Our customers are nuclear emergency centres, whose crews must find and measure radiation sources in buildings without going in themselves.
Please design a remote-controlled tracked robot with a manipulator arm for this reconnaissance work.

1. We need 6 robots a year.
2. In its travelling attitude it is at most 2,200 mm long and 1,700 mm high. It passes doorways 800 mm wide and weighs at most 350 kg.
3. It climbs stairs of 35° with 180 mm risers, clears 50 mm sills on level ground and drives at 0.35 m/s or more.
4. It wades through 450 mm of water. The hull and the track drives meet IP67. It is rinsed after every mission.
5. The arm lifts 30 kg at 1.5 m ahead of its shoulder, and at 1.1 m to the side of the robot's middle line. It grips objects up to 130 mm across.
6. Our existing tools fit a flange to ISO 9409-1-50-4-M6.
7. It carries our collimated gamma detector (54 × 94 × 190 mm, 3.2 kg) with a television and a thermal camera beside it. The detector scans at least 200° of the horizon while the robot stands still.
8. It also carries two dose-rate probes, a gas analyser (160 × 110 × 106 mm), a radio modem (66 × 170 × 104 mm), a panel antenna (165 × 40 × 320 mm) and cameras for driving.
9. It runs for 2 hours and charges from our 25.6 V chargers, at up to 25 A.
10. When the stop button is pressed or the radio link fails, every axis stops and holds its load. Video stays on.
11. The maker is a special-vehicle builder with machining, sheet metal, welding, wood and composite shops. Its suppliers offer castings, forgings, moulding, printing, gear cutting, heat treatment and electronics.

---

## What stairs, water and 30 kg ask for

I size the chassis at the brief's limit of 350 kg. On 35° stairs the tracks must push 350 × 9.81 × sin 35° = 1,970 N. A 180 mm riser is higher than the middle of any wheel that fits under a low hull, so the front of the tracks must rise. The load weighs 294 N.

## Four swinging track units

| Choice | Option | Result |
|---|---|---|
| Chassis | Fixed tracks with flippers outside | Another 80 mm belt on each side makes 694 mm into 854 mm, too wide for the door |
| | Wheels | A 222 mm wheel meets a 180 mm riser above its axle |
| | **Four swinging track units** | Idlers rise over the riser; width stays 694 mm |
| Swing drive | Screw jack | Meets dead centre within 180° of travel |
| | **Worm and wheel** | Swings ±90° and holds itself |
| Arm joint | Motor in line with reducer | 90 + 64 = 154 mm, in a fork 110 mm wide |
| | **Motor beside it, with a belt** | Fits the fork |
| Gamma head | On the mast | Puts the heavy head high up |
| | **On the rear platform** | Low, and balances the arm |

The pivots stand 930 mm apart and 150 mm above the floor. With the units flat, the idlers give a wheelbase of about 1,660 mm. The belly arches up between the units, where no belt carries the hull.

## Getting power through the swinging pivot

The track motor stays in the dry hull. Its 25 mm shaft runs through the hollow swing shaft, so no cable crosses the pivot. Three spur gears of 32, 56 and 32 teeth, module 3, carry the drive to the inboard wheel. At the 100 N m peak, the 21 mm left at the shaft's keyway sees 16 × 100,000 / (π × 21³) = 55 MPa.

The swing shaft turns in two 60 × 95 × 23 mm taper roller bearings. When two units carry a 350 kg robot, each takes 1,717 N at the belt. The outer bearing then carries 1,717 × 133.5 / 40 = 5.7 kN.

The single-start worm has a lead angle of 4.8° and turns a 40-tooth wheel. With the 45:1 gearhead that makes 1,800:1, or 10°/s at 3,000 rpm.

## What each axis needs and gets

| Axis | Needed, N m | Rated, N m |
|---|---|---|
| Track drive | 1,970 × 0.094 / 4 = 46 | 55 |
| Track swing, four units sharing | 350 × 9.81 / 4 × 0.364 = 312 | 400 |
| Slew, load alone on a 15° slope | 294 × 1.777 × sin 15° = 135 | 240 |
| Shoulder, load alone | 294 × 1.712 = 503 | 810 |
| Elbow, load alone | 294 × 1.102 = 324 | 490 |
| Forearm roll, wrist bent 90° | 294 × 0.404 = 119 | 130 |
| Wrist pitch | 294 × 0.404 = 119 | 130 |
| Head tilt, detector alone | 3.2 × 9.81 × 0.145 = 4.6 | 15 |

With the arm's own weight I estimate 767 N m at the shoulder at full reach, still to be tested. Slew, shoulder, elbow and wrist use a geared motor, a toothed belt and a 160:1 strain wave reducer with its own crossed roller bearing. The forearm roll has a motor round its axis instead.

Two dowels carry each reducer's torque into its link, and screws clamp the joint. The upper arm is a welded box, 104 mm deep at the root, 76 mm wide, with 4 mm walls. With its rounded corners its section modulus there is about 37,800 mm³, so even the full 767 N m gives 20 MPa.

Two ribs carry the arm's moment across the slew plate to the arm supports. Dowels centre the slew hub in the deck with a gap of 0.5 mm all round, which an O-ring closes.

## Jaws that stay parallel

A 10 N m gearmotor on a 3 mm lead pushes a nut with 2π × 10 × 0.36 / 0.003 = 7.5 kN. Half goes to each 15 mm lever. Closed, each jaw grips with 3,750 × 12.4 / 78, or about 600 N. Paired links keep the fingers parallel to 150 mm. The screw passes only 36% of its torque, so the jaws cannot push it back.

## Pieces for six robots a year

Six a year pays for no moulds or dies, so shapes come from plate, sheet, bar and tube.

| Pieces | Material | Process | What it asks of the shape |
|---|---|---|---|
| Hull sides, belly, box walls, yoke | Aluminium 5052-H32 | Laser, fold or roll, weld | Constant thickness; seats bored after welding |
| Deck, track plates | Aluminium 6061-T6 | Laser, then mill | Grooves and seats open to a face |
| Pivot housings, worm cases, fork blocks, covers | Aluminium 6061-T6 | Mill from both sides | Rounded pockets |
| Slew and shoulder hubs, pivot tubes, gear covers | Aluminium 6061-T6 | Turn | Round steps |
| Swing and track shafts, worms, spur gears | Steel 42CrMo4 | Turn; hob the gears | Gear teeth and worm thread hardened |
| Fingers, links | Steel 42CrMo4 | Mill | Gripping faces and lever ends hardened |
| Wheel hubs, axles | Stainless 304 | Turn | Blind threads in the drive hubs keep water out of the gear cases |
| Wheel halves, rollers | Acetal | Turn; mill the lug pockets | Steel sleeves take the screws' force |
| Mast | Stainless 304 | Saw tube, weld | Mitred joints |

I buy the motors, reducers, worm wheels, belts, bearings, seals, batteries and servo drives. The strain wave reducers are made to order, so they are ordered first.

## Cables and the stop circuit

Two 12.8 V, 60 Ah batteries in series match the chargers. They sit behind a sealed hatch in the left wall. The servo drives stand in a steel shielding box on a plate that slides out.

Arm cables rise through the hollow slew drive and cross each fork through a hollow trunnion. Only one cable passes the forearm roll; it feeds a small drive that runs the wrist and hand. Nylon bushes line the trunnions where the cables bend.

The stop button and a link watchdog are in series with the contactor's coil. When it opens, the drives lose power and the spring brakes close. The head, cameras and jaws hold by their own gearing. A relay on the control board, in parallel with the contactor's coil, cuts the feed of the driving cameras' pan and tilt motors. The 12 V video supply stays on.

## Assembly and service

1. Weld the hull, bore its pivot seats and paint it.
2. Lower in the worm cases and track motors, then fit the pivots from outside.
3. Build each track unit on its pivot and tension the belt.
4. Fit the tray, drives, batteries and slew drive, then close the deck.
5. Fit the head, mast and instruments, then build the arm outward from the turret.

The worms are greased from outside. A belt comes off once the outer plate, gears and gear case are removed.

## Check against the brief

1. **6 a year:** not shown yet; nothing needs a die or mould, but the shops' hours and the reducers' delivery must be worked out.
2. **Size and mass:** met within 1,960 × 694 × 1,480 mm, the width measured over the tension blocks. Mass is 280 kg by estimate, to be weighed.
3. **Stairs, sills and speed:** 4 × 55 / 0.094 = 2,340 N exceeds the 1,970 N needed by 370 N, which must cover the belts' drag; the climb is to be tested. If only two units carry the robot at their idlers, each swing needs 1,717 × 0.364 = 625 N m, above its 600 N m peak, so all four must share the lift; how a 35° flight divides it must be calculated first. The hull stands 62 mm above the floor, but the track plates only 47 mm. The belts must therefore lift them over a 50 mm sill, which is to be tested. Idlers swung 5° down raise the plates to 48 + 70 × sin 5° = 54 mm. Speed is met at 0.42 m/s.
4. **Wading, IP67 and rinsing:** to be tested. The plinth and yoke foot flood and drain, so the pan bearing stands in water, as does the pan's gear motor: the motor must be a watertight one, the bearing sealed and stainless. The arm and head are only splash-proof and must not be jetted; the buyer must be asked how it rinses, as a jet would call for better seals. Thread locker alone seals the deck screws' threads, so their open ends inside must be capped.
5. **Lifting and gripping:** to be tested. The shoulder has about 5% in hand at full reach, and 13% at 1.5 m, with 294 × 1.5 + 264 = 705 N m. Wrist and forearm roll keep only 11 N m for the hand's own weight, whose moment is still to be added up. At 1.5 m the hand can slant down, and the load asks only 294 × (1.5 − 1.308) = 56 N m of the wrist. The gripper roll is rated 20 N m, so it turns 30 kg only if the load's centre lies within 20 / 294 = 0.068 m of its axis. To the side the controller allows 1.3 m on level ground, where the load's moment is 294 × 0.987 = 290 N m, against 2,747 × 0.313 = 860 N m from the robot's weight with its arm centred. The arm's own weight takes about 767 − 503 = 264 N m of that when it reaches out, so the 1.1 m asked for doesn't tip it. Cross slopes reduce that reach. The 130 mm grip is met at 150 mm. To hang 30 kg from the jaws takes a friction coefficient of 294 / 1,200 = 0.25; smoother loads need jaw pads, which aren't in the model yet.
6. **Tool flange:** met by the gripper roll actuator. Its flange has the standard's 6 mm pin hole, which a tool with a pin needs.
7. **Horizon scan:** met at 220°, centred on the rear. The mast and deck restrict tilt beyond that. With a rear track unit more than 80° up, the level view shrinks to 30° on that side, so lower the unit before a scan.
8. **Instruments:** met; all have mounts.
9. **Two hours and charging:** 25.6 × 60 / 2 gives a mean of 768 W. Continuous stair climbing would exceed it, so a mission's mean power must be summed, and a mission is to be tested. A full charge takes 60 / 25 = 2.4 hours, long enough to overheat contacts or blow a fuse rated at just the 25 A asked for. The charging fuse is 35 A, as for hours it should carry only 75% of its rating, and 25 / 0.75 = 33 A. Socket, fuse block and charging cable are rated 40 A.
10. **Stop and hold:** to be tested under load. The contactor cuts every drive but the driving cameras' pan and tilt heads. These run on the 12 V supply, which stays on for the video, so the relay on the control board cuts their motors' feed, but not the cameras'.
11. **Shops:** met; each process in the table of pieces is the maker's or its suppliers'.

design.py (build123d, millimetres) builds the pieces and their assembly, and ends with product, the parts list, where each made piece names the folder of its shop programs. Its other words: bodies: what moves as one, the first standing still; joins: how the copies of a body hold; joints: a tree, each at 0 in the pose drawn; flexible: thin and springy; stops: copies that meet at the end of a range; loops: pins that close a linkage; couples: gears, screws, belts and cables; cables: drawn only; order: each copy with the way it comes from, and how far; show: about six seconds of the product at work; yearly: how many are made in a year; spec: the ratings, loads, sizes and flows of such a product; drives: what moves each axis; tools: tool points with their payload; tolerances: datums, sizes and fits that matter, by piece. Part 1 of 6:

FILE: design.py
"""Radiation reconnaissance robot: four swinging track units, a six-axis arm with jaws and a gamma-locator head."""

import functools
import math
from collections import defaultdict
from contextlib import contextmanager
from types import SimpleNamespace as Sizes

from build123d import *


# ======================================================================================================================
# Standard sizes, patterns and features
# ======================================================================================================================
CLEAR = {3: 3.4, 4: 4.5, 5: 5.5, 6: 6.6, 8: 9, 10: 11}  # clearance holes
PITCH = {3: 0.5, 4: 0.7, 5: 0.8, 6: 1, 8: 1.25, 10: 1.5}  # coarse threads
CAP_HEAD = {3: 5.5, 4: 7, 5: 8.5, 6: 10, 8: 13, 10: 16}  # ISO 4762
BUTTON_HEAD = {3: 5.7, 4: 7.6, 5: 9.5, 6: 10.5, 8: 14}  # ISO 7380
SUNK_HEAD = 2.24  # ISO 10642, in diameters
HEX_KEY = {3: 2.5, 4: 3, 5: 4, 6: 5, 8: 6, 10: 8}
LEAD_IN = 0.5  # chamfer on bores, spigots and shaft ends
EDGE_BREAK = 0.3  # the programs take this off the cut edges that a hand meets; they are drawn square
SEAT_RELIEF = 0.4  # a spigot ends so far off its socket's floor, and seats on its shoulder alone
SLIP = 0.04  # comes off a spigot or shaft that is pushed home by hand
PRESS = 0.05  # goes on a shaft that is pressed in
TIGHT, TAPER_TIGHT, PLASTIC_TIGHT = 0.015, 0.04, 0.08  # interference of a ball bearing's ring, a taper roller bearing's, and one in acetal
WIDE_SLIP, GLUE_GAP = 0.2, 0.5  # the play of a spigot in a milled seat, and of a pane in its rebate
CORD_GROOVES = {2: (2.6, 1.5), 3: (3.9, 2.3), 4: (5.2, 3.1)}  # wide and deep, by the sealing cord that they squeeze by 23 to 25%
SEAL_WASHERS = {5: (9, 5.7, 1), 6: (11, 6.7, 1), 8: (14, 8.7, 1), 10: (16, 10.7, 1.5)}  # bonded seals
WASHER, DOWEL, DOWEL_L, DOWEL_TIGHT = (16, 8.4, 1.6), 6, 16, 0.012  # ISO 7089 M8; ISO 8734, m6
UP = (Align.CENTER, Align.CENTER, Align.MIN)
DOWN = (Align.CENTER, Align.CENTER, Align.MAX)
X, Y, Z = Vector(1, 0, 0), Vector(0, 1, 0), Vector(0, 0, 1)


def polar(radius, angle, centre=(0, 0)):
    return centre[0] + radius * math.cos(math.radians(angle)), centre[1] + radius * math.sin(math.radians(angle))


def ring(diameter, count, start=0, centre=(0, 0)):
    return [polar(diameter / 2, start + 360 * k / count, centre) for k in range(count)]


def grid(xs, ys):
    return [(x, y) for x in xs for y in ys]


def both(size, middle=0):
    return middle - size, middle + size


def spread(first, last, count):
    return [first + (last - first) * k / (count - 1) for k in range(count)]


def bearing_to(a, b):
    return math.degrees(math.atan2(b[1] - a[1], b[0] - a[0]))


def above(points, z):
    """Places of holes or screws that enter a face at z from above."""
    return [Pos(x, y, z) for x, y in points]


def below(points, z):
    """Places of holes or screws that enter a face at z from below."""
    return [Pos(x, y, z) * Rot(180, 0, 0) for x, y in points]


def facing(way, *points):
    """Places of holes or screws that enter a face whose normal is way."""
    return [Location(Plane(point, z_dir=way)) for point in points]


def radial(diameter, count, z, start=0):
    return [Rot(0, 0, start + 360 * k / count) * Pos(diameter / 2, 0, z) * Rot(0, 90, 0) for k in range(count)]


def drill(places, diameter, depth):
    with Locations(*places):
        Cylinder(diameter / 2, depth, align=DOWN, mode=Mode.SUBTRACT)


def tap(places, thread, reach):
    """Blind tapped holes for screws that go in by reach."""
    drill(places, thread, math.ceil(reach + 3.5 * PITCH[thread]))


def countersink(places, thread, depth):
    drill(places, CLEAR[thread], depth)
    with Locations(*[place * Pos(0, 0, 0.2) for place in places]):
        Cone(thread / 2, SUNK_HEAD * thread / 2 + 0.2, (SUNK_HEAD - 1) * thread / 2 + 0.2, align=DOWN, mode=Mode.SUBTRACT)


def counterbore(places, thread, depth, sunk):
    drill(places, CLEAR[thread], depth)
    drill(places, CAP_HEAD[thread] + 1, sunk)


def seat(places, diameter, depth, lead=LEAD_IN):
    """A bore with its lead-in."""
    drill(places, diameter, depth)
    with Locations(*places):
        Cone(diameter / 2, diameter / 2 + lead, lead, align=DOWN, mode=Mode.SUBTRACT)


def keyway(diameter, key, z, depth, turn=0):
    """A shaft's keyway, turned from the +x side, for key = (width, height, length) centred at z."""
    with BuildSketch(Plane.YZ.rotated((0, 0, turn)).offset(diameter / 2 - depth)) as slot:
        with Locations((0, z)):
            SlotOverall(key[2], key[0], rotation=90)
    extrude(slot.sketch, depth + 1, mode=Mode.SUBTRACT)


def hub_keyway(width, to, low, high, turn=0):
    with Locations(Pos(0, 0, low) * Rot(0, 0, turn)):
        Box(to, width, high - low, align=(Align.MIN, Align.CENTER, Align.MIN), mode=Mode.SUBTRACT)


def layer(sketch, low, high, mode=Mode.ADD):
    """Extrudes a sketch from z = low to z = high."""
    extrude(Pos(0, 0, low) * sketch, high - low, dir=Z, mode=mode)


def block(x, y, z, radius=0, mode=Mode.ADD):
    layer(rectangle(x, y, radius), *z, mode)


def rectangle(x, y, radius=0):
    with BuildSketch() as sketch:
        with Locations((sum(x) / 2, sum(y) / 2)):
            Rectangle(abs(x[1] - x[0]), abs(y[1] - y[0]))
        if radius:
            fillet(sketch.vertices(), radius)
    return sketch.sketch


def cord_groove(cord, z=0):
    """Opens downward at z, for cord = (x, y, corner radius, diameter)."""
    x, y, radius, diameter = cord
    width, depth = CORD_GROOVES[diameter]
    with BuildSketch() as groove:
        for grow, mode in ((width / 2, Mode.ADD), (-width / 2, Mode.SUBTRACT)):
            add(rectangle((x[0] - grow, x[1] + grow), (y[0] - grow, y[1] + grow), radius + grow), mode=mode)
    layer(groove.sketch, z, z + depth, Mode.SUBTRACT)


def ring_groove(diameter, cord, z):
    """For an O-ring round a spigot of this diameter, centred at z."""
    width, depth = CORD_GROOVES[cord]
    tube(diameter + 1, round(diameter - 2 * depth, 1), *both(width / 2, z), Mode.SUBTRACT)


def outline(*corners):
    """A polygon through (x, y) or (x, y, corner radius)."""
    with BuildSketch() as sketch:
        with BuildLine():
            Polyline(*[corner[:2] for corner in corners], close=True)
        make_face()
        for x, y, radius in (corner for corner in corners if len(corner) == 3):
            fillet(sketch.vertices().sort_by_distance((x, y, 0))[0], radius)
    return sketch.sketch


def tangents(circles):
    """For circles (x, y, r) in anticlockwise order: the direction of the outward normal on each run between two."""
    return [bearing_to(a, b) - math.degrees(math.acos((a[2] - b[2]) / math.dist(a[:2], b[:2]))) for a, b in zip(circles, [*circles[1:], circles[0]])]


def wrapped(circles, grow=0):
    """The outline of a band drawn round circles (x, y, r) in anticlockwise order."""
    normals = tangents(circles)
    with BuildSketch() as sketch:
        with BuildLine():
            for k, circle in enumerate(circles):
                after, turn = circles[(k + 1) % len(circles)], (normals[k] - normals[k - 1]) % 360
                CenterArc(circle[:2], circle[2] + grow, normals[k - 1], turn)
                Line(polar(circle[2] + grow, normals[k], circle), polar(after[2] + grow, normals[k], after))
        make_face()
    return sketch.sketch


def eased(sketch, radius):
    """The sketch with all its sharp corners rounded."""
    def sharp(vertex):
        ways = [edge % end for edge in rounded.edges() for end in (0, 1) if (edge @ end - Vector(vertex)).length < 0.001]
        return ways[0].cross(ways[1]).length > 0.02

    with BuildSketch() as rounded:
        add(sketch)
        fillet([vertex for vertex in rounded.vertices() if sharp(vertex)], radius)
    return rounded.sketch


def blended(sketch, radius):
    """The sketch with its inside corners filled to a cutter's radius."""
    with BuildSketch() as filled:
        add(sketch)
        offset(amount=radius)
        offset(amount=-radius)
    return filled.sketch


def discs(*circles):
    with BuildSketch() as sketch:
        for x, y, radius in circles:
            with Locations((x, y)):
                Circle(radius)
    return sketch.sketch


def strip(corners, thickness, radius):
    """The section of a folded sheet: its middle line runs through (x, y) or (x, y, inner radius)."""
    points = [Vector(corner[:2]) for corner in corners]
    ways = [(b - a).normalized() for a, b in zip(points, points[1:])]
    sides = []
    for side in (1, -1):
        normals = [Z.cross(way) * (side * thickness / 2) for way in ways]
        row = [tuple(points[0] + normals[0])[:2]]
        for k in range(1, len(ways)):
            mitre = points[k] + (normals[k - 1] + normals[k]) / (1 + ways[k - 1].dot(ways[k]))
            inner = corners[k][2] if len(corners[k]) == 3 else radius
            row.append((mitre.X, mitre.Y, inner + thickness * (ways[k - 1].cross(ways[k]).Z * side < 0)))
        sides.append([*row, tuple(points[-1] + normals[-1])[:2]])
    return outline(*sides[0], *sides[1][::-1])


def turned(outside, inside=(), edge=LEAD_IN, mode=Mode.ADD):
    """Revolves steps (diameter, from z, to z), each list rising along z; outward corners get a chamfer."""
    bore = [(d / 2, z) for d, *ends in inside for z in ends] or [(0, outside[0][1]), (0, outside[-1][2])]
    points = [(d / 2, z) for d, *ends in outside for z in ends] + bore[::-1]
    corners = []
    for before, point, after in zip([points[-1], *points], points, [*points[1:], points[0]]):
        into, out = Vector(point) - Vector(before), Vector(after) - Vector(point)
        size = min(edge, into.length / 2.5, out.length / 2.5)
        if point[0] > 0 and into.cross(out).Z > 0 and size >= 0.3:
            corners += [Vector(point) - into.normalized() * size, Vector(point) + out.normalized() * size]
        else:
            corners.append(Vector(point))
    with BuildSketch(Plane.XZ) as section:
        Polygon(*corners, align=None)
    revolve(section.sketch, Axis.Z, mode=mode)


def tube(outer, inner, low, high, mode=Mode.ADD):
    """A plain ring or rod."""
    turned([(outer, low, high)], [(inner, low, high)] if inner else (), 0, mode)


def gear_outline(module, teeth, backlash, helix=0):
    """Involute teeth of 20 degrees, one centred on +x."""
    slant = math.cos(math.radians(helix))
    pitch, pressure = module * teeth / slant / 2, math.atan(math.tan(math.radians(20)) / slant)
    base, root, tip = pitch * math.cos(pressure), pitch - 1.25 * module, pitch + module

    def half(radius):
        roll = math.acos(min(1, base / radius))
        return math.degrees(math.pi / 2 / teeth - backlash / 2 / pitch + math.tan(pressure) - pressure - math.tan(roll) + roll)

    foot = max(base, root)
    with BuildLine() as tooth:
        for side in (-1, 1):
            ThreePointArc(*[polar(r, side * half(r)) for r in (foot, pitch - module / 4, tip)])
            if foot > root:
                Line(polar(root, side * half(foot)), polar(foot, side * half(foot)))
        CenterArc((0, 0), tip, -half(tip), 2 * half(tip))
        CenterArc((0, 0), root, half(foot), 360 / teeth - 2 * half(foot))
    with BuildSketch() as sketch:
        make_face([edge.rotate(Axis.Z, 360 * k / teeth) for k in range(teeth) for edge in tooth.edges()])
    return sketch.sketch


def along_band(circles, s, height):
    """The point s along a band round circles, from where it leaves the first, and height outside it."""
    normals = tangents(circles)
    for k, circle in enumerate(circles):
        after, next_normal = circles[(k + 1) % len(circles)], normals[(k + 1) % len(circles)]
        run = math.dist(polar(circle[2], normals[k], circle), polar(after[2], normals[k], after))
        if s <= run:
            return polar(s, normals[k] + 90, polar(circle[2] + height, normals[k], circle))
        arc = math.radians((next_normal - normals[k]) % 360) * after[2]
        if s - run <= arc:
            return polar(after[2] + height, normals[k] + math.degrees((s - run) / after[2]), after)
        s -= run + arc
    return along_band(circles, s, height)


def band_length(circles):
    normals = tangents(circles)
    pairs = zip(circles, [*circles[1:], circles[0]], normals, [*normals[1:], normals[0]])
    return sum(math.dist(polar(a[2], n, a), polar(b[2], n, b)) + math.radians((m - n) % 360) * b[2] for a, b, n, m in pairs)


def solve(gap, low, high):
    """Where a rising function passes zero."""
    for _ in range(40):
        low, high = (low, (low + high) / 2) if gap((low + high) / 2) > 0 else ((low + high) / 2, high)
    return low


# ======================================================================================================================
# Standard parts
# ======================================================================================================================
BEARINGS = {  # bore, outside, width
    "6005": (25, 47, 12), "6204": (20, 47, 14), "6805": (25, 37, 7), "98204": (20, 42, 9), "16101": (12, 30, 8), "61807": (35, 47, 7),
    "61808": (40, 52, 7), "61814": (70, 90, 10), "61816": (80, 100, 10), "30204": (20, 47, 15.25), "32012": (60, 95, 23),
}
CIRCLIP_GROOVES = {24: 22.9, 25: 23.9}  # DIN 471, 1.3 wide
# The wheel axles' circlip, DIN 471 20 x 1.2
EXTERNAL_CIRCLIP_T = 1.2  # ring thickness
EXTERNAL_CIRCLIP_LUG = 4  # height of the lugs, across the ring
EXTERNAL_CIRCLIP_B = 2.6  # ring's width opposite the gap
EXTERNAL_CIRCLIP_HOLE = 2  # plier holes
EXTERNAL_CIRCLIP_WIDE = 4  # width of a lug, along the ring
EXTERNAL_CIRCLIP_GROOVE = 19  # groove diameter
EXTERNAL_CIRCLIP_GAP = 3.6  # gap between the lugs, fitted


def socket(thread, top, depth):
    with BuildSketch(Plane.XY.offset(top)) as hexagon:
        RegularPolygon(thread / 2, 6, major_radius=False)
    extrude(hexagon.sketch, -depth, mode=Mode.SUBTRACT)


def make_cap_screw(thread, length):
    with BuildPart() as screw:
        turned([(thread, -length, 0), (CAP_HEAD[thread], 0, thread)], edge=0)
        socket(HEX_KEY[thread], thread, thread / 2)
    return screw.part


def make_sunk_screw(thread, length):
    with BuildPart() as screw:
        Cylinder(thread / 2, length, align=DOWN)
        Cone(thread / 2, SUNK_HEAD * thread / 2, (SUNK_HEAD - 1) * thread / 2, align=DOWN)
        socket(0.64 * thread, 0, 0.4 * thread)
    return screw.part


def make_button_screw(thread, length):
    with BuildPart() as screw:
        Cylinder(thread / 2, length, align=DOWN)
        Cylinder(BUTTON_HEAD[thread] / 2, 0.15 * thread, align=UP)
        with Locations((0, 0, 0.15 * thread)):
            Cone(BUTTON_HEAD[thread] / 2, thread / 2, 0.4 * thread, align=UP)
        socket(0.64 * thread, 0.55 * thread, 0.35 * thread)
    return screw.part


def make_set_screw(thread, length):
    with BuildPart() as screw:
        Cylinder(thread / 2, length, align=DOWN)
        socket(thread / 2, 0, thread / 2)
    return screw.part


def make_inner_ring(name):
    bore, outside, width = BEARINGS[name]
    with BuildPart() as race:
        tube(bore + 0.32 * (outside - bore), bore, 0, width)
    return race.part


def make_outer_ring(name):
    """With its rolling elements and seals, which stand back from the faces."""
    bore, outside, width = BEARINGS[name]
    rim, inner = outside - 0.3 * (outside - bore), bore + 0.32 * (outside - bore) + 0.1
    with BuildPart() as race:
        turned([(outside, 0, width)], [(rim, 0, 0.5), (inner, 0.5, width - 0.5), (rim, width - 0.5, width)], 0)
    return race.part


def make_ring(outer, inner, height):
    """A bush, washer, pin or spacer."""
    with BuildPart() as piece:
        turned([(outer, 0, height)], [(inner, 0, height)] if inner else (), 0.3)
    return piece.part


def make_lip_seal(shaft, outside, width):
    with BuildPart() as seal:
        turned([(outside, 0, width)], [(shaft, 0, 2), (outside - 4, 2, width)], 0)
        tube(shaft + 3, shaft, 1, width - 2)
    return seal.part


def make_o_ring(bore, cord):
    with BuildPart() as seal:
        Torus((bore + cord) / 2, cord / 2)
    return seal.part


def cord_along(path, diameter):
    """An endless sealing cord, as it lies in a groove above z = 0."""
    wire = Pos(0, 0, CORD_GROOVES[diameter][1] / 2) * path.wire()
    with BuildPart() as cord:
        with BuildSketch(Plane(wire @ 0, z_dir=wire % 0)):
            Circle(diameter / 2)
        sweep(path=wire)
    return cord.part


def make_cord(x, y, radius, diameter):
    return cord_along(rectangle(x, y, radius), diameter)


GREASE_NIPPLE_D = 6  # thread, major diameter
GREASE_NIPPLE_DEEP = 5.5  # length of the thread
GREASE_NIPPLE_AF = 9  # hexagon, across flats
GREASE_NIPPLE_BODY = 12.5  # height of the hexagon
GREASE_NIPPLE_ANGLE = 90  # the head's lean from the thread's axis
GREASE_NIPPLE_Z = 8  # height at which the head's axis leaves the thread's
GREASE_NIPPLE_OUT = 4.5  # along the head's axis to its foot
GREASE_NIPPLE_HEAD = 6.5  # diameter of the head's bead, which the coupler grips


def make_grease_nipple_nipple():
    lean = math.radians(GREASE_NIPPLE_ANGLE)
    along = (math.sin(lean), 0, math.cos(lean))
    with BuildPart() as nipple:
        Cylinder(GREASE_NIPPLE_D / 2, GREASE_NIPPLE_DEEP, align=(Align.CENTER, Align.CENTER, Align.MAX))
        chamfer(nipple.edges().group_by(Axis.Z)[0], 0.6)
        with BuildSketch():
            RegularPolygon(GREASE_NIPPLE_AF / 2, 6, major_radius=False, rotation=30)  # a flat faces +x
        extrude(amount=GREASE_NIPPLE_BODY)
        with BuildSketch(Plane(origin=(0, 0, GREASE_NIPPLE_Z), x_dir=(along[2], 0, -along[0]), z_dir=(0, -1, 0))):  # half the head
            f = GREASE_NIPPLE_OUT
            Polygon((0, 0), (3, 0), (3, f), (2.45, f + 1.4), (2.45, f + 2.8), (GREASE_NIPPLE_HEAD / 2, f + 3.8), (GREASE_NIPPLE_HEAD / 2, f + 4.9), (1.6, f + 7.5), (0, f + 7.5), align=None)
        revolve(axis=Axis((0, 0, GREASE_NIPPLE_Z), along))
        with Locations(Plane(origin=(0, 0, GREASE_NIPPLE_Z), x_dir=(along[2], 0, -along[0]), z_dir=along).offset(GREASE_NIPPLE_OUT + 7.5)):
            Cylinder(1, 1, mode=Mode.SUBTRACT)
            with Locations((0, 0, -0.9)):
                Sphere(0.9)  # the ball that closes it
        with Locations((0, 0, -GREASE_NIPPLE_DEEP)):
            Cylinder(1.25, GREASE_NIPPLE_DEEP + GREASE_NIPPLE_Z, align=(Align.CENTER, Align.CENTER, Align.MIN), mode=Mode.SUBTRACT)
    return nipple.part


def make_key(width, height, length):
    """Stands along z, its underside on x = 0."""
    with BuildPart() as key:
        with BuildSketch(Plane.YZ):
            SlotOverall(length, width, rotation=90)
        extrude(amount=height)
    return key.part


def make_circlip(shaft):
    with BuildPart() as clip:
        tube(shaft + 5, CIRCLIP_GROOVES[shaft], 0, 1.2)
        block(both(2.1), (-20, 0), (0, 1.2), mode=Mode.SUBTRACT)
    return clip.part


def make_external_circlip_ring():
    inner = EXTERNAL_CIRCLIP_GROOVE / 2  # it sits on the groove's floor
    across = EXTERNAL_CIRCLIP_GAP / 2 + EXTERNAL_CIRCLIP_WIDE / 2  # from the middle to a plier hole
    with BuildPart() as ring:
        with BuildSketch() as flat:
            with Locations((0, 0.2 * EXTERNAL_CIRCLIP_B)):
                Circle(inner + 0.8 * EXTERNAL_CIRCLIP_B)  # off centre: the ring thins towards its lugs
            with Locations((-across, -0.6 * inner), (across, -0.6 * inner)):
                Rectangle(EXTERNAL_CIRCLIP_WIDE, inner + EXTERNAL_CIRCLIP_LUG, align=(Align.CENTER, Align.MAX))
            Circle(inner + EXTERNAL_CIRCLIP_LUG, mode=Mode.INTERSECT)
            Circle(inner, mode=Mode.SUBTRACT)
            Rectangle(EXTERNAL_CIRCLIP_GAP, inner + 2 * EXTERNAL_CIRCLIP_LUG, align=(Align.CENTER, Align.MAX), mode=Mode.SUBTRACT)
            fillet(flat.vertices(), 0.15 * EXTERNAL_CIRCLIP_B)
            down = math.sqrt((inner + EXTERNAL_CIRCLIP_LUG - EXTERNAL_CIRCLIP_HOLE) ** 2 - across**2)
            with Locations((-across, -down), (across, -down)):
                Circle(EXTERNAL_CIRCLIP_HOLE / 2, mode=Mode.SUBTRACT)  # for the pliers
        extrude(amount=EXTERNAL_CIRCLIP_T)
    return ring.part


def make_vent():
    with BuildPart() as vent:
        turned([(16, -8, 0), (21, 0, 3), (18, 3, 7)], edge=1)
        drill(below([(0, 0)], -8), 9, 13)
        drill(radial(18, 4, 4.5, 45), 1.5, 6)
    return vent.part


def make_gland():
    with BuildPart() as gland:
        turned([(16, -8, 0), (15.2, 0, 7), (21, 7, 25)], [(9, -8, 25)], 1)
        with BuildSketch():
            RegularPolygon(9.5, 6, major_radius=False)
            Circle(4.5, mode=Mode.SUBTRACT)
        extrude(amount=3.5)
    return gland.part


# ======================================================================================================================
# Hull: a welded tub with an arched belly, and the upper box on it
# ======================================================================================================================
PIVOT_X, PIVOT_Z = 465, 150  # swing axes, from the middle and above the floor
HULL_END, HULL_TOP = 558, 300
HULL_IN, HULL_OUT = 128, 138  # faces of a side plate, from the middle
PAN_T, PAN_FLOOR, PAN_ARCH = 4, 72, 243  # belly sheet: thickness, middle of the floor and of the arch
PAN_LINE = [(HULL_END - 4, HULL_TOP), (HULL_END - 4, 186), (522, PAN_FLOOR), (190, PAN_FLOOR), (150, PAN_ARCH), (0, PAN_ARCH)]
TOP_T = 8
FLOOR_Z = HULL_TOP + TOP_T
TONGUE_X, TONGUE_Y = (-572, 588), 165  # the top plate's ends
BOX_X, BOX_Y, BOX_R, BOX_T = (-135, 525), 208, 30, 3
RIM_Z, RIM_W, DECK_Z, DECK_TOP = 606, 24, 614, 622
REAR_HATCH, FRONT_HATCH, HATCH_Y = (-546, -180), (-100, 510), 128  # openings for the drives
PLATFORM_X = (-572, -150)
PLATFORM_SCREWS = grid(spread(-560, -164, 4), both(153))
DECK_INSET = 9
DECK_SCREWS = grid(spread(BOX_X[0] + 40, BOX_X[1] - 40, 7), both(BOX_Y - DECK_INSET)) + grid((BOX_X[0] + DECK_INSET, BOX_X[1] - DECK_INSET), (-125, 125))
DECK_PINS, DECK_PIN = grid([435], both(BOX_Y - DECK_INSET)), 8
DECK_CORD = ((BOX_X[0] + 18, BOX_X[1] - 18), both(BOX_Y - 18), 16, 4)
PLATFORM_CORD = ((REAR_HATCH[0] - 7, REAR_HATCH[1] + 7), both(HATCH_Y + 8), 14, 4)
TRAY_X, TRAY_Y, TRAY_T = (-108, 498), 144, 5
TRAY_SCREWS = grid((-80, 215, 484), both((HULL_IN + HULL_OUT) / 2))  # the side plates close their holes
BED_T, BED_X, BED_Y = 12, (-70, 46), 65  # bed of two track motors, from the pivot
BED_SEAT, MOTOR_SHIM = -56, 1  # it is faced from here on after welding; a peeled shim brings each motor to its shaft's height
BED_TOP = PAN_FLOOR + PAN_T / 2 + BED_T
SUPPORT_X, SUPPORT_Y, SUPPORT_T, SUPPORT_TOP = (262, 498), 150, 16, 486  # arm supports
SUPPORT_SCREWS, SUPPORT_PIN = (294, 334, 466), 425  # dowels, reamed after welding in one set-up with the rim's, centre the slew hub in the deck
SPIGOT, SPIGOT_END = 130, 122  # the pivot housing passes the side plate and centres the worm's case
WORM_RISE = 78.2  # worm above the pivot
HOUSING_SCREWS = grid(both(58), [-58])
BRACKET_SCREWS = grid(both(54), both(26, WORM_RISE))
PANEL_SCREWS = grid((-84, 29), (335, 464))  # x and z on the box's right wall
PROBE_X, PROBE_Y, PROBE_Z, PROBE_D, PROBE_HALF = -13, 243, (513, 576), 56, 20
# Behind each probe the holder has a room for its plug, which O-rings on the barrel and on the wall make part of the dry hull
PROBE_BARREL, PROBE_ROOM, PROBE_SEAL_AT, PROBE_LEAD, PROBE_WAY, WAY_SEAL = (40, 18), (36, 36), 14, 8, 14, (19.2, 1.5)
PROBE_WALL_WAY = PROBE_WAY + 0.6  # the bushes are tight in the holder, and pass the wall freely
HOLDER_SCREWS = [*grid([-10], PROBE_Z), (10, sum(PROBE_Z) / 2)]  # ahead of the holder's middle, and height
EYE_Z, EYE_T = 570, 8  # lashing eyes on the front corners
SOCKET_AT, ISOLATOR_AT, STOP_AT = facing(Y, *[(x, BOX_Y, 555) for x in (-88, 262, 312)])  # charging socket, isolator and stop button on the left wall
SERVICE, SERVICE_RIM, SERVICE_FRAME_T, SERVICE_COVER_T = ((-40, 206), (334, 554)), 24, 15, 6  # x and z of the left wall's hatch for batteries, fuses and racks


def round_service(margin):
    return [(low - margin, high + margin) for low, high in SERVICE]


SERVICE_CORD = (*round_service(5.5), 12, 3)
SERVICE_SCREWS = [(x, z) for i, x in enumerate(spread(*round_service(16)[0], 4)) for k, z in enumerate(spread(*round_service(16)[1], 4)) if {i, k} & {0, 3}]
WALL_GLAND = facing(-X, (BOX_X[0], -85, 532))[0]
WALL_VENT = facing(-Y, (484, -BOX_Y, 535))[0]  # its membrane evens out the pressure as the hull cools


def make_hull_side():
    half = [(HULL_END + 4, HULL_TOP), (HULL_END + 4, 182, 10), (PIVOT_X + 80, 150, 20), (PIVOT_X + 80, 62, 16), (182, 62, 20), (143, PAN_ARCH - 10, 30)]
    thickness = HULL_OUT - HULL_IN
    with BuildPart() as side:
        layer(outline(*half, *[(-x, *rest) for x, *rest in half[::-1]]), 0, thickness)
        for x in both(PIVOT_X):
            drill([Pos(x, PIVOT_Z, thickness)], SPIGOT + WIDE_SLIP, thickness)
            drill(above([(x + u, PIVOT_Z + h) for u, h in HOUSING_SCREWS], thickness), 8, thickness)
            drill(above([(x + u, PIVOT_Z + h) for u, h in (*BRACKET_SCREWS, GREASE_WAY)], thickness), CLEAR[8], thickness)
    return side.part


def make_hull_pan():
    with BuildPart() as pan:
        layer(strip(PAN_LINE, PAN_T, 8), -HULL_IN, HULL_IN)
    return pan.part


def make_hull_top():
    half = [(TONGUE_X[0], TONGUE_Y, 12), (BOX_X[0] - 3, TONGUE_Y), (BOX_X[0] - 3, BOX_Y + 3, BOX_R + 3), (BOX_X[1] + 3, BOX_Y + 3, BOX_R + 3), (BOX_X[1] + 3, TONGUE_Y), (TONGUE_X[1], TONGUE_Y, 12)]
    with BuildPart() as top:
        layer(outline(*half, *[(x, -y, *rest) for x, y, *rest in half[::-1]]), 0, TOP_T)
        for hatch in (REAR_HATCH, FRONT_HATCH):
            block(hatch, both(HATCH_Y), (0, TOP_T), 6, Mode.SUBTRACT)
        drill(above(PLATFORM_SCREWS, TOP_T), 6, TOP_T)
        drill(above(TRAY_SCREWS, TOP_T), 5, TOP_T)
    return top.part


def box_wall(side):
    """Half of the upper box, from the middle of the rear wall to the middle of the front wall."""
    rear, front, y = BOX_X[0] + BOX_T / 2, BOX_X[1] - BOX_T / 2, side * (BOX_Y - BOX_T / 2)
    layer(strip([(rear, 0), (rear, y), (front, y), (front, 0)], BOX_T, BOX_R - BOX_T), FLOOR_Z, RIM_Z)


def make_box_wall_right():
    with BuildPart() as wall:
        box_wall(-1)
        drill([WALL_GLAND, WALL_VENT], 16.2, BOX_T)
        drill(facing(-Y, *[(x, -BOX_Y, z) for x, z in PANEL_SCREWS]), CLEAR[6], BOX_T)
        drill(facing(-Y, *[(PROBE_X + x, -BOX_Y, z) for x, z in HOLDER_SCREWS]), CLEAR[5], BOX_T)
        drill(facing(-Y, *[(PROBE_X + PROBE_LEAD, -BOX_Y, z) for z in PROBE_Z]), PROBE_WALL_WAY, BOX_T)
    return wall.part


def make_box_wall_left():
    with BuildPart() as wall:
        box_wall(1)
        drill([SOCKET_AT, ISOLATOR_AT, STOP_AT], 22.5, BOX_T)
        extrude(Plane.XZ.offset(-BOX_Y) * rectangle(*SERVICE, 8), BOX_T, dir=-Y, mode=Mode.SUBTRACT)
        drill(facing(Y, *[(x, BOX_Y, z) for x, z in SERVICE_SCREWS]), CLEAR[5], BOX_T)
    return wall.part


def make_service_frame():
    """Seal-welded inside the wall along both edges; its threads are blind."""
    with BuildPart() as frame:
        block(*round_service(SERVICE_RIM), (0, SERVICE_FRAME_T), 8)
        block(*SERVICE, (0, SERVICE_FRAME_T), 8, Mode.SUBTRACT)
        tap(below(SERVICE_SCREWS, 0), 5, 7.5)
    return frame.part


def make_service_cover():
    with BuildPart() as cover:
        block(*round_service(SERVICE_RIM), (0, SERVICE_COVER_T), 8)
        cord_groove(SERVICE_CORD)
        countersink(above(SERVICE_SCREWS, SERVICE_COVER_T), 5, SERVICE_COVER_T)
    return cover.part


def make_box_rim():
    with BuildPart() as rim:
        block((BOX_X[0] - 3, BOX_X[1] + 3), both(BOX_Y + 3), (0, DECK_Z - RIM_Z), BOX_R + 3)
        block((BOX_X[0] + RIM_W, BOX_X[1] - RIM_W), both(BOX_Y - RIM_W), (0, DECK_Z - RIM_Z), 10, Mode.SUBTRACT)
        drill(above(DECK_SCREWS, DECK_Z - RIM_Z), 6, DECK_Z - RIM_Z)
        drill(above(DECK_PINS, DECK_Z - RIM_Z), DECK_PIN, DECK_Z - RIM_Z)
    return rim.part


def make_motor_bed():
    with BuildPart() as bed:
        block(BED_X, both(BED_Y), (0, BED_T), 6)
        block((BED_SEAT, BED_X[1]), both(BED_Y), (BED_T - MOTOR_SHIM, BED_T), mode=Mode.SUBTRACT)
        drill(above([(u, side * w) for u, w in TRACK_MOTOR_SCREWS for side in (-1, 1)], BED_T), 6, BED_T)
    return bed.part


def make_arm_support():
    height = SUPPORT_TOP - FLOOR_Z
    with BuildPart() as support:
        block(SUPPORT_X, (0, height), (0, SUPPORT_T))
        block((SUPPORT_X[0] + 34, SUPPORT_X[1] - 34), (28, height - 38), (0, SUPPORT_T), 24, Mode.SUBTRACT)
        tap(facing(Y, *[(x, height, SUPPORT_T / 2) for x in SUPPORT_SCREWS]), 8, 16)
        drill(facing(Y, (SUPPORT_PIN, height, SUPPORT_T / 2)), DOWEL, DOWEL_L / 2)
    return support.part


# ======================================================================================================================
# Pivot, swing drive and track drive. Pieces are drawn about the pivot, z outward from the hull's middle plane
# ======================================================================================================================
PAD_OUT, PAD_HALF, PAD_TOP = 162, 72, 140  # the housing's block
PAD_CORD, PAD_SUNK = (both(PAD_HALF - 4), (3 - PAD_HALF, PAD_TOP - 5), 10, 3), 10  # the cord runs round the spigot and all six screws
BARREL_D, BARREL_OUT = 118, 206
SWING_SEATS = (HULL_IN, 168)  # inner faces of the two taper roller bearings
SWING_SEAL = (75, 100, 10)
SWING_FLANGE_D, SWING_FLANGE, SWING_BORE = 132, (210, 222), 34
SWING_SCREWS = ring(108, 6)
SWING_KEY, SWING_KEY_AT, SWING_KEYWAY, WHEEL_SEAT, LOCK_THREAD = (16, 10, 40), 106.5, (6, 4.3), 56, 55  # two keys, and their depth in shaft and hub
WORM_MODULE, WORM_TEETH, WORM_D = 3, 40, 36
WORM_ANGLE = math.degrees(math.asin(WORM_MODULE / WORM_D))
WORM_LEAD = round(math.pi * WORM_MODULE / math.cos(math.radians(WORM_ANGLE)), 3)
WORM_PLANE, WORM_FACE, WORM_LENGTH, WORM_PLAY, WORM_WHEEL_D = 96, 26, 56, 0.3, 128
WORM_SHOULDER, WORM_STUB, WORM_KEY = 50, (14, 98), (5, 5, 22)
WORM_BEARING_END = WORM_SHOULDER + BEARINGS["30204"][2]
BRACKET_END, BRACKET_HALF, BRACKET_FLOOR, BRACKET_WALL = 72, 36, (66.5, 71), 5  # the worm's case, packed with polyglycol grease
SWING_STUB = 44
GREASE_WAY, GREASE_STEM = (0, WORM_RISE), (42, 13, 10)  # a hollow stem through pad and wall brings each worm's nipple outside: shank, across flats, head
WORM_CAP_SCREWS, WORM_SHIM = grid(both(24), both(24)), 0.5  # the shim sets the worm's end play
SWING_MOTOR_D, SWING_MOTOR_L = 58, 196
LOCK_START = BRACKET_FLOOR[1] + 0.5
TRACK_SHAFT, TRACK_KEY = 25, (8, 7, 25)
TRACK_MOTOR_W, TRACK_MOTOR_L = (2, 66), 250
TRACK_MOTOR_SCREWS = grid((-46, 28), (12, 56))  # along the hull and out from its middle
TRACK_MOTOR_TOP = 46


def make_pivot_housing():
    outside, width = BEARINGS["32012"][1:]
    with BuildPart() as housing:
        block(both(PAD_HALF), (-PAD_HALF - 2, PAD_TOP), (HULL_OUT, PAD_OUT), 14)
        turned([(SPIGOT - SLIP, SPIGOT_END, HULL_OUT + 1), (BARREL_D, HULL_OUT + 1, BARREL_OUT)])
        block(both(42), (86, PAD_TOP - 10), (HULL_OUT, PAD_OUT - 4), 12, Mode.SUBTRACT)  # lightening pocket
        cord_groove(PAD_CORD, HULL_OUT)
        drill([Pos(0, 0, BARREL_OUT)], outside - 9, BARREL_OUT - HULL_IN)
        seat(below([(0, 0)], SPIGOT_END), outside - TAPER_TIGHT, HULL_IN + width - SPIGOT_END)
        ring_groove(SPIGOT, 2, (SPIGOT_END + HULL_IN) / 2)
        drill([Pos(0, 0, BARREL_OUT)], outside - TAPER_TIGHT, BARREL_OUT - SWING_SEATS[1])
        seat([Pos(0, 0, BARREL_OUT)], SWING_SEAL[1], SWING_SEAL[2] + 1)
        drill(above([*HOUSING_SCREWS, *BRACKET_SCREWS, GREASE_WAY], PAD_OUT), CLEAR[8], PAD_OUT - HULL_OUT)
        drill(above(HOUSING_SCREWS + BRACKET_SCREWS, PAD_OUT), SEAL_WASHERS[8][0] + 1, PAD_SUNK)
    return housing.part


def make_swing_shaft():
    nut, bearing_end = WORM_PLANE - WORM_FACE / 2, SWING_SEATS[1] + BEARINGS["32012"][2]
    low, high = BRACKET_FLOOR[0], SWING_FLANGE[1]
    with BuildPart() as shaft:
        turned([(SWING_STUB - 2 * WIDE_SLIP, low, LOCK_START), (LOCK_THREAD, LOCK_START, nut - 2), (LOCK_THREAD - 3, nut - 2, nut + 2), (WHEEL_SEAT - 2 * SLIP, nut + 2, HULL_IN + 1), (BEARINGS["32012"][0] + TAPER_TIGHT, HULL_IN + 1, bearing_end),
                (SWING_SEAL[0], bearing_end, SWING_FLANGE[0]), (SWING_FLANGE_D, *SWING_FLANGE)],
               [(SWING_BORE, low, TUBE_END), (TUBE_PILOT, TUBE_END, high)])
        ring_groove(SWING_STUB, 2, sum(BRACKET_FLOOR) / 2)
        for turn in (0, 180):
            keyway(WHEEL_SEAT, SWING_KEY, SWING_KEY_AT, SWING_KEYWAY[0], turn)
        drill(above(SWING_SCREWS, high), 8, high - SWING_FLANGE[0])
    return shaft.part


def worm_wheel_gap(offset):
    """The gap that the worm's thread sweeps out of the wheel's top, in a plane beside the worm's axis."""
    pitch_radius, slope, tip = WORM_LEAD * WORM_TEETH / (2 * math.pi), math.tan(math.radians(20)), WORM_D / 2 + WORM_MODULE
    rolling = WORM_RISE - pitch_radius

    def thread(radius, side):
        along = side * (WORM_LEAD / 4 + WORM_PLAY / 2 - (radius - WORM_D / 2) * slope) - WORM_LEAD * math.asin(offset / radius) / (2 * math.pi)
        return along, math.sqrt(radius**2 - offset**2) - rolling

    def touch(radius, side):
        (along, depth), (next_along, next_depth) = thread(radius, side), thread(radius + 0.001, side)
        x = -depth * (next_depth - depth) / (next_along - along) if side else 0
        return Vector(x, pitch_radius - depth, offset).rotate(Axis.Z, math.degrees((x - along) / pitch_radius))

    left, right = ([touch(radius, side) for radius in spread(math.hypot(WORM_RISE - WORM_WHEEL_D / 2 - 0.4, offset), tip, 3)] for side in (-1, 1))
    with BuildLine() as gap:
        ThreePointArc(*left)
        ThreePointArc(left[-1], touch(tip + WORM_MODULE / 4, 0), right[-1])
        ThreePointArc(*right[::-1])
        Line(right[0], left[0])
    return Face(gap.wire())


def make_worm_wheel():
    """Throated, so that it touches the worm along lines: 440 MPa on its flanks at 400 N m, by ISO/TS 14521."""
    low, high = both(WORM_FACE / 2)
    with BuildPart() as gap:
        loft([worm_wheel_gap(offset) for offset in spread(low - 0.2, high + 0.2, 5)])
    with BuildPart() as wheel:
        turned([(WORM_WHEEL_D, low, high), (80, high, HULL_IN - WORM_PLANE - 2), (71, HULL_IN - WORM_PLANE - 2, HULL_IN - WORM_PLANE)], edge=0)
        Torus(WORM_RISE, WORM_D / 2 - WORM_MODULE, mode=Mode.SUBTRACT)
        with PolarLocations(0, WORM_TEETH, 180 / WORM_TEETH):
            add(gap.part, mode=Mode.SUBTRACT)
        seat(below([(0, 0)], low), WHEEL_SEAT, 60)
        for turn in (0, 180):
            hub_keyway(SWING_KEY[0], WHEEL_SEAT / 2 + SWING_KEYWAY[1], low, HULL_IN - WORM_PLANE, turn)
    return wheel.part


def worm_blank():
    """The ends are bevelled, so that the thread runs out blunt."""
    root, tip, half = WORM_D / 2 - 1.25 * WORM_MODULE - 0.75, WORM_D / 2 + WORM_MODULE, WORM_LENGTH / 2
    turned([(20, -WORM_BEARING_END - 1, -WORM_SHOULDER), (2 * root, *both(WORM_SHOULDER)), (20, WORM_SHOULDER, WORM_BEARING_END + 1), (WORM_STUB[0] - SLIP / 2, WORM_BEARING_END + 1, WORM_STUB[1])])
    with BuildSketch(Plane.XZ) as section:
        Polygon((root, -half), (tip, tip - root - half), (tip, half - tip + root), (root, half), align=None)
    revolve(section.sketch, Axis.Z)


def make_worm():
    """Single start, right hand; the groove passes +x at z = 0."""
    root, rim, flank = WORM_D / 2 - 1.25 * WORM_MODULE, WORM_D / 2 + WORM_MODULE + 0.5, math.tan(math.radians(20))
    narrow, wide = (WORM_LEAD / 4 + (r - WORM_D / 2) * flank for r in (root, rim))
    with BuildPart() as groove:
        with BuildSketch(Plane.XZ):
            Polygon((root, -narrow), (rim, -wide), (rim, wide), (root, narrow), align=None)
        sweep(path=Edge.make_helix(WORM_LEAD, WORM_LEAD, root), is_frenet=True)
    with BuildPart() as worm:
        worm_blank()
        for turn in range(-4, 4):
            add(Pos(0, 0, turn * WORM_LEAD) * groove.part, mode=Mode.SUBTRACT)
        keyway(WORM_STUB[0], WORM_KEY, WORM_STUB[1] - 15, 3)
    return worm.part


def make_worm_bracket():
    """The closed case of worm and wheel, along x about the worm's axis; its back lies on the hull wall at +z."""
    front, floor, back = (w - WORM_PLANE for w in (*BRACKET_FLOOR, HULL_IN))
    x, y, wheel = BRACKET_END - 4, BRACKET_HALF - 4, (0, -WORM_RISE)
    with BuildPart() as bracket:
        layer(wrapped([(*wheel, SPIGOT / 2 + BRACKET_WALL), (x, -y, 4), (x, y, 4), (-x, y, 4), (-x, -y, 4)]), front, back)
        seat(above([wheel], back), SPIGOT + WIDE_SLIP, back - floor)
        seat(above([wheel], floor), SWING_STUB, floor - front)
        for end in (-1, 1):
            seat(facing(X * end, (end * BRACKET_END, 0, 0)), BEARINGS["30204"][1], BRACKET_END)
            tap(facing(X * end, *[(end * BRACKET_END, y, z) for y, z in WORM_CAP_SCREWS]), 5, 9)
        tap(above([(u, h - WORM_RISE) for u, h in BRACKET_SCREWS], back), 8, 15)
        drill([Pos(0, 0, back)], 8, back)  # grease stem
    return bracket.part


def make_grease_stem():
    shank, flats, head = GREASE_STEM
    with BuildPart() as stem:
        Cylinder(4, shank, align=DOWN)
        with BuildSketch():
            RegularPolygon(flats / 2, 6, major_radius=False)
        extrude(amount=head)
        drill([Pos(0, 0, head)], GREASE_NIPPLE_D, 8)
        drill([Pos(0, 0, head)], 3, head + shank)
    return stem.part


def worm_flange(thickness, bore, shim=0):
    """A square flange on z = 0 with the spigot that holds a worm bearing."""
    block(both(30), both(30), (0, thickness), 5)
    turned([(BEARINGS["30204"][1] - SLIP, WORM_BEARING_END + shim - BRACKET_END, 1)])
    drill(below([(0, 0)], WORM_BEARING_END - BRACKET_END), 38, bore)


def make_worm_cap():
    with BuildPart() as cap:
        worm_flange(6, 10, WORM_SHIM)
        countersink(above(WORM_CAP_SCREWS, 6), 5, 6)
    return cap.part


def make_swing_motor():
    with BuildPart() as motor:
        worm_flange(7, 6)
        turned([(SWING_MOTOR_D, 6, 62), (SWING_MOTOR_D - 2, 62, 156), (SWING_MOTOR_D, 156, 180), (44, 180, SWING_MOTOR_L)], edge=1)  # gearhead, motor, brake, resolver
        drill(below([(0, 0)], -10), 26.2, 50)
        drill(above(WORM_CAP_SCREWS, 7), CLEAR[5], 7)
    return motor.part


def make_swing_motor_output():
    with BuildPart() as output:
        turned([(26, -5, 39.8)], [(WORM_STUB[0], -5, 39.8)])
        hub_keyway(WORM_KEY[0], WORM_STUB[0] / 2 + 2.3, -5, 39.8)
    return output.part


def make_track_motor():
    """A bevel head about the z axis, centred on z = 0; the motor points to -x and the foot to -y."""
    half, foot = (TRACK_MOTOR_W[1] - TRACK_MOTOR_W[0]) / 2, BED_TOP - PIVOT_Z
    with BuildPart() as motor:
        with BuildPart(mode=Mode.PRIVATE) as barrel:
            turned([(62, 50, 110), (60, 110, 205), (62, 205, 232), (46, 232, TRACK_MOTOR_L)], edge=1)  # planetary stages, motor, brake, resolver
        with Locations(Rot(0, -90, 0)):
            add(barrel.part)
        block((-54, 44), (foot, TRACK_MOTOR_TOP), both(half), 4)
        drill([Pos(0, 0, half)], 42.2, 2 * half)
        tube(60.4, 0, -10.2, 10.2, Mode.SUBTRACT)
        drill(facing(Y, *[(u, TRACK_MOTOR_TOP, w - sum(TRACK_MOTOR_W) / 2) for u, w in TRACK_MOTOR_SCREWS]), CLEAR[6], TRACK_MOTOR_TOP - foot)
    return motor.part


def make_track_motor_output():
    low, high = both((TRACK_MOTOR_W[1] - TRACK_MOTOR_W[0]) / 2)
    with BuildPart() as output:
        turned([(42, low, -10), (60, -10, 10), (42, 10, high)], [(TRACK_SHAFT, low, high)])
        hub_keyway(TRACK_KEY[0], TRACK_SHAFT / 2 + 3.3, low, high)
    return output.part


def make_motor_shim():
    with BuildPart() as shim:
        block((-54, 44), (TRACK_MOTOR_W[0], BED_Y), (0, MOTOR_SHIM), 4)
        drill(above(TRACK_MOTOR_SCREWS, MOTOR_SHIM), 7, MOTOR_SHIM)
    return shim.part


def make_lock_nut():
    with BuildPart() as nut:
        turned([(75, 0, 11)], [(LOCK_THREAD, 0, 11)])
        with PolarLocations(37.5, 4):
            Box(6, 7, 11, align=UP, mode=Mode.SUBTRACT)
    return nut.part


# ======================================================================================================================
# Track unit, about its pivot: x toward the idler, y up, z outward
# ======================================================================================================================
INNER_PLATE, OUTER_PLATE = (222, 230), (331, 337)
WHEEL_D, WHEEL_HALF, WHEEL_PLANE, WHEEL_DISH, WHEEL_POCKETS = 182, 36, 273, 6, 16
WHEEL_SCREWS, WHEEL_HOLES = ring(68, 4, 45), (138, 11)
WHEEL_HOLLOW = (120, 86, 0, 22)  # between hub and rim
# A steel hub carries each wheel's bearings and its gear; the acetal halves sit on it, and are driven by four sleeves that take the screws' force
HUB_D, HUB_FLANGE, HUB_HALF, HUB_SEAT, CLAMP_RING_T = 54, 80, 28, 13, 4  # flange, ring and bearings begin so far from the wheel's middle
WHEEL_SLEEVE, SLEEVE_SUNK = (10, 6.4), 2
HUB_BACK, IDLER_HUB_END = -HUB_HALF - 7.5, HUB_HALF + 10
WHEEL_AXLE, AXLE_CLIP, IDLER_SEAL = BEARINGS["6204"][0], HUB_SEAT + BEARINGS["6204"][2], (*BEARINGS["6204"][:2], 7)
GEAR_SCREWS, GEAR_PINS, GEAR_SUNK, GEAR_PILOT = ring(64, 4), ring(64, 2, 22.5), 6.5, 6
SCREW_SEAL = (14, 1.5)  # the recess for an O-ring round each screw that passes the gear room
BELT_W, BELT_T, CLEAT, LUG_W, LUG_H = 80, 10, 10, 28, 11  # it runs 3 clear of inner plate and gear case
BELT_CORDS, CLEAT_STUDS = 3, both(22)  # the belt keeps its pitch at its cords, so far above its inner face
BELT_PITCH, BELT_LUGS = math.pi * (WHEEL_D + 2 * BELT_CORDS) / WHEEL_POCKETS, 50
WHEEL_Y = WHEEL_D / 2 + BELT_T + CLEAT - PIVOT_Z
GEAR_MODULE, PINION_TEETH, MIDDLE_TEETH, GEAR_PLAY, GEAR_FACE = 3, 32, 56, 0.25, (320, 330)
GEAR_SPAN = GEAR_MODULE * (PINION_TEETH + MIDDLE_TEETH) / 2
MIDDLE_GEAR = polar(GEAR_SPAN, 182)

DRIVE_WHEEL = (MIDDLE_GEAR[0] - math.sqrt(GEAR_SPAN**2 - (WHEEL_Y - MIDDLE_GEAR[1]) ** 2), WHEEL_Y)
ROLLER_D, ROLLER_W, ROLLER_GAP, ROLLER_AXLE, ROLLER_SEAT = 48, 19, 32, 12, 11
ROLLERS = grid((-160, -45, 78, 205), [WHEEL_Y - (WHEEL_D - ROLLER_D) / 2])
TOP_ROLLER = (-55, 76)
BEAM_RODS, ROD_D, BEAM_T = [(-45, -70), (205, -70)], 18, 15
BEAM_SPINE, BEAM_LEG = [(-150, -72, 18), (ROLLERS[-1][0], -72, 18)], 10  # between its legs the beam stays 29 above the lugs
ROLLER_HUB, ROLLER_SEAL = (22, BEAM_T / 2 + 0.3), (18.2, 1.4)  # an O-ring in each hub's face shuts the bush


def belt_circles(idler_x):
    """The line of the belt's cords."""
    return [(*DRIVE_WHEEL, WHEEL_D / 2 + BELT_CORDS), (idler_x, WHEEL_Y, WHEEL_D / 2 + BELT_CORDS), (*TOP_ROLLER, ROLLER_D / 2 + BELT_CORDS)]


IDLER = (solve(lambda x: band_length(belt_circles(x)) - BELT_LUGS * BELT_PITCH, 300, 450), WHEEL_Y)
IDLER_SLOT = (IDLER[0] - 17, IDLER[0] + 8)
TENSION_X, TENSION_BLOCK = IDLER[0] - 38, (14, 34, 10)
TENSION_SCREWS = grid([TENSION_X], both(11, WHEEL_Y))
CASE_IN, CASE_FLOOR, CASE_ROOM = 316, 319, (53, 89)
CASE_SEAL, CASE_BOSS = (HUB_FLANGE, 95, 8), (105, 7)  # round the drive hub's flange
CASE_CIRCLES = [(*DRIVE_WHEEL, CASE_ROOM[0]), (*MIDDLE_GEAR, CASE_ROOM[1]), (0, 0, CASE_ROOM[0])]
CASE_SCREWS = [polar(70, 75, DRIVE_WHEEL), polar(70, -48, DRIVE_WHEEL), polar(70, 112), polar(70, -112), polar(62.5, 50), polar(62.5, -50)]
PLATE_CIRCLES = [(*DRIVE_WHEEL, 62), (*MIDDLE_GEAR, 98), (IDLER[0] - 70, -88, 14), (IDLER[0] + 12, WHEEL_Y - 26, 14), (IDLER[0] + 12, WHEEL_Y + 16, 14), (-30, 20, 70), (*MIDDLE_GEAR, 98)]
PLATE_HOLES, PLATE_HOLE_D = [(132, -20), (242, -35)], 68
COVER_D, WINDOW, WINDOW_T, LEDGE = 140, (110, 76), 3, 3  # panes are glued on a ledge
TUBE_D, TUBE_PILOT = 62, 56
TUBE_SEATS = (INNER_PLATE[0] - 3, 284)  # inner faces of the sprocket shaft's bearings
TUBE_END, SHAFT_SEAL = TUBE_SEATS[0] - 12, (TRACK_SHAFT, BEARINGS["6005"][1], 7)  # the hull's seal stays on its shaft, in the tube's end
PINION_HUB = TUBE_SEATS[1] + BEARINGS["6005"][2]


def track_plate(thickness):
    layer(wrapped(PLATE_CIRCLES), 0, thickness)
    drill(above(PLATE_HOLES, thickness), PLATE_HOLE_D, thickness)
    layer(wrapped([(x, WHEEL_Y, 4.3) for x in IDLER_SLOT]), 0, thickness, Mode.SUBTRACT)
    drill(above(TENSION_SCREWS, thickness), 4, thickness)


def make_inner_plate():
    thickness = INNER_PLATE[1] - INNER_PLATE[0]
    with BuildPart() as plate:
        track_plate(thickness)
        drill([Pos(0, 0, thickness)], TUBE_PILOT + 0.3, thickness)
        drill(above([*SWING_SCREWS, DRIVE_WHEEL, MIDDLE_GEAR], thickness), CLEAR[8], thickness)
        drill(above([*BEAM_RODS, TOP_ROLLER], thickness), CLEAR[6], thickness)
    return plate.part


def window(less):
    with BuildSketch() as oval:
        SlotOverall(WINDOW[0] - less, WINDOW[1] - less)
    return oval.sketch


@functools.cache
def make_outer_plate_a():
    thickness = OUTER_PLATE[1] - OUTER_PLATE[0]
    with BuildPart() as plate:
        track_plate(thickness)
        seat(above([MIDDLE_GEAR], thickness), COVER_D, thickness)
        layer(window(2 * LEDGE), 0, thickness, Mode.SUBTRACT)
        layer(window(0), thickness - WINDOW_T, thickness, Mode.SUBTRACT)
        drill(above(BEAM_RODS, thickness), CLEAR[6], thickness)
        countersink(above([DRIVE_WHEEL], thickness), 8, thickness)
        countersink(above([TOP_ROLLER], thickness), 6, thickness)
        countersink(above(CASE_SCREWS, thickness), 4, thickness)
    return plate.part


def make_outer_plate_b():
    return mirror(make_outer_plate_a(), Plane.YZ)


def case_seam(grow=0):
    """The line of the cord between gear case and outer plate."""
    return eased(discs(*[(x, y, radius + 3.5 + grow) for x, y, radius in CASE_CIRCLES]), 10 - grow)


@functools.cache
def make_gear_case_a():
    floor, depth, (width, deep) = CASE_FLOOR - CASE_IN, OUTER_PLATE[0] - CASE_IN, CORD_GROOVES[2]
    with BuildPart() as case:
        layer(wrapped([*CASE_CIRCLES[:2], (0, 0, CASE_ROOM[0] + 7), CASE_CIRCLES[1]], 8), 0, depth)
        layer(discs((*DRIVE_WHEEL, CASE_BOSS[0] / 2)), -CASE_BOSS[1], 0)
        drill(above([TOP_ROLLER, BEAM_RODS[0]], depth), 22, depth)
        layer(discs(*CASE_CIRCLES), floor, depth, Mode.SUBTRACT)
        layer(discs((*MIDDLE_GEAR, 12.5)), floor, floor + 2)
        layer(case_seam(width / 2) - case_seam(-width / 2), depth - deep, depth, Mode.SUBTRACT)
        drill([Pos(0, 0, floor)], TUBE_PILOT, floor)
        drill(above([DRIVE_WHEEL], floor), CASE_SEAL[0] + 3, floor + CASE_BOSS[1])
        seat(below([DRIVE_WHEEL], -CASE_BOSS[1]), *CASE_SEAL[1:])
        drill(above([MIDDLE_GEAR], floor + 2), CLEAR[8], floor + 2)
        drill(above(CASE_SCREWS, depth), 4, depth)
    return case.part


def make_gear_case_b():
    return mirror(make_gear_case_a(), Plane.YZ)


def make_gear_cover():
    """The round cover; its stub is the middle gear's axle."""
    top = OUTER_PLATE[1] - CASE_FLOOR
    with BuildPart() as cover:
        turned([(20, 2, 11), (25, 11, 12), (COVER_D - WIDE_SLIP, 12, top)])
        ring_groove(COVER_D, 2, (12 + top) / 2)
        drill(below([(0, 0)], 2), *SCREW_SEAL)
        countersink([Pos(0, 0, top)], 8, top)
    return cover.part


def make_gear_window():
    with BuildPart() as pane:
        layer(window(GLUE_GAP), 0, WINDOW_T)
    return pane.part


def make_pivot_tube():
    collar = TUBE_SEATS[0] + BEARINGS["6005"][2]
    with BuildPart() as pivot:
        turned([(TUBE_PILOT - SLIP, TUBE_END, INNER_PLATE[1]), (TUBE_D, INNER_PLATE[1], CASE_IN), (TUBE_PILOT - SLIP, CASE_IN, CASE_FLOOR)],
               [(47, TUBE_END, collar), (42, collar, TUBE_SEATS[1]), (47, TUBE_SEATS[1], CASE_FLOOR)])
        ring_groove(TUBE_PILOT, 2, TUBE_END + 6)
    return pivot.part


def make_sprocket_shaft():
    collar, end = TUBE_SEATS[0] + BEARINGS["6005"][2], GEAR_FACE[1]
    with BuildPart() as shaft:
        turned([(TRACK_SHAFT - SLIP, 14, collar - 24), (TRACK_SHAFT + TIGHT, collar - 24, collar), (30, collar, TUBE_SEATS[1]),
                (TRACK_SHAFT + TIGHT, TUBE_SEATS[1], PINION_HUB - 1), (TRACK_SHAFT - SLIP, PINION_HUB - 1, end + 3.4)])
        tube(30, CIRCLIP_GROOVES[TRACK_SHAFT], end, end + 1.3, Mode.SUBTRACT)
        for z in (40, PINION_HUB + 16):
            keyway(TRACK_SHAFT, TRACK_KEY, z, 4)
    return shaft.part


def make_pinion():
    low, face = PINION_HUB - GEAR_FACE[0], GEAR_FACE[1] - GEAR_FACE[0]
    with BuildPart() as pinion:
        layer(gear_outline(GEAR_MODULE, PINION_TEETH, GEAR_PLAY), 0, face)
        turned([(36, low, low + 2), (42, low + 2, 1)])
        seat(below([(0, 0)], low), TRACK_SHAFT, face - low)
        hub_keyway(TRACK_KEY[0], TRACK_SHAFT / 2 + 3.3, low, face)
    return pinion.part


def make_middle_gear():
    face = GEAR_FACE[1] - GEAR_FACE[0]
    with BuildPart() as gear:
        layer(gear_outline(GEAR_MODULE, MIDDLE_TEETH, GEAR_PLAY), 0, face)
        seat([Pos(0, 0, face)], BEARINGS["98204"][1] - TIGHT, BEARINGS["98204"][2])
        drill([Pos(0, 0, face)], 37, face)
        drill(above(ring(104, 9), face), 25, face)
    return gear.part


def make_wheel_gear():
    """Its pilot leads it into the drive hub's bore; two dowels centre and drive it."""
    face = GEAR_FACE[1] - GEAR_FACE[0]
    with BuildPart() as gear:
        layer(gear_outline(GEAR_MODULE, PINION_TEETH, GEAR_PLAY), 0, face)
        turned([(BEARINGS["6204"][1] - WIDE_SLIP, -GEAR_PILOT, 1)])
        drill([Pos(0, 0, face)], 34, face + GEAR_PILOT)
        counterbore(above(GEAR_SCREWS, face), 6, face, GEAR_SUNK)
        drill(above(GEAR_PINS, face), DOWEL, face)
    return gear.part


def wheel_hub(end):
    """About the wheel's middle: a bearing goes in from each end, against the collar."""
    bore = BEARINGS["6204"][1] - TIGHT
    turned([(HUB_D - WIDE_SLIP, HUB_BACK, HUB_HALF), (HUB_FLANGE, HUB_HALF, end)], [(bore, HUB_BACK, -HUB_SEAT), (42, *both(HUB_SEAT)), (bore, HUB_SEAT, end)])
    drill(below(WHEEL_SCREWS, HUB_HALF), WHEEL_SLEEVE[0], SLEEVE_SUNK)
    tap(below(WHEEL_SCREWS, HUB_HALF + SLEEVE_SUNK), 6, 8)
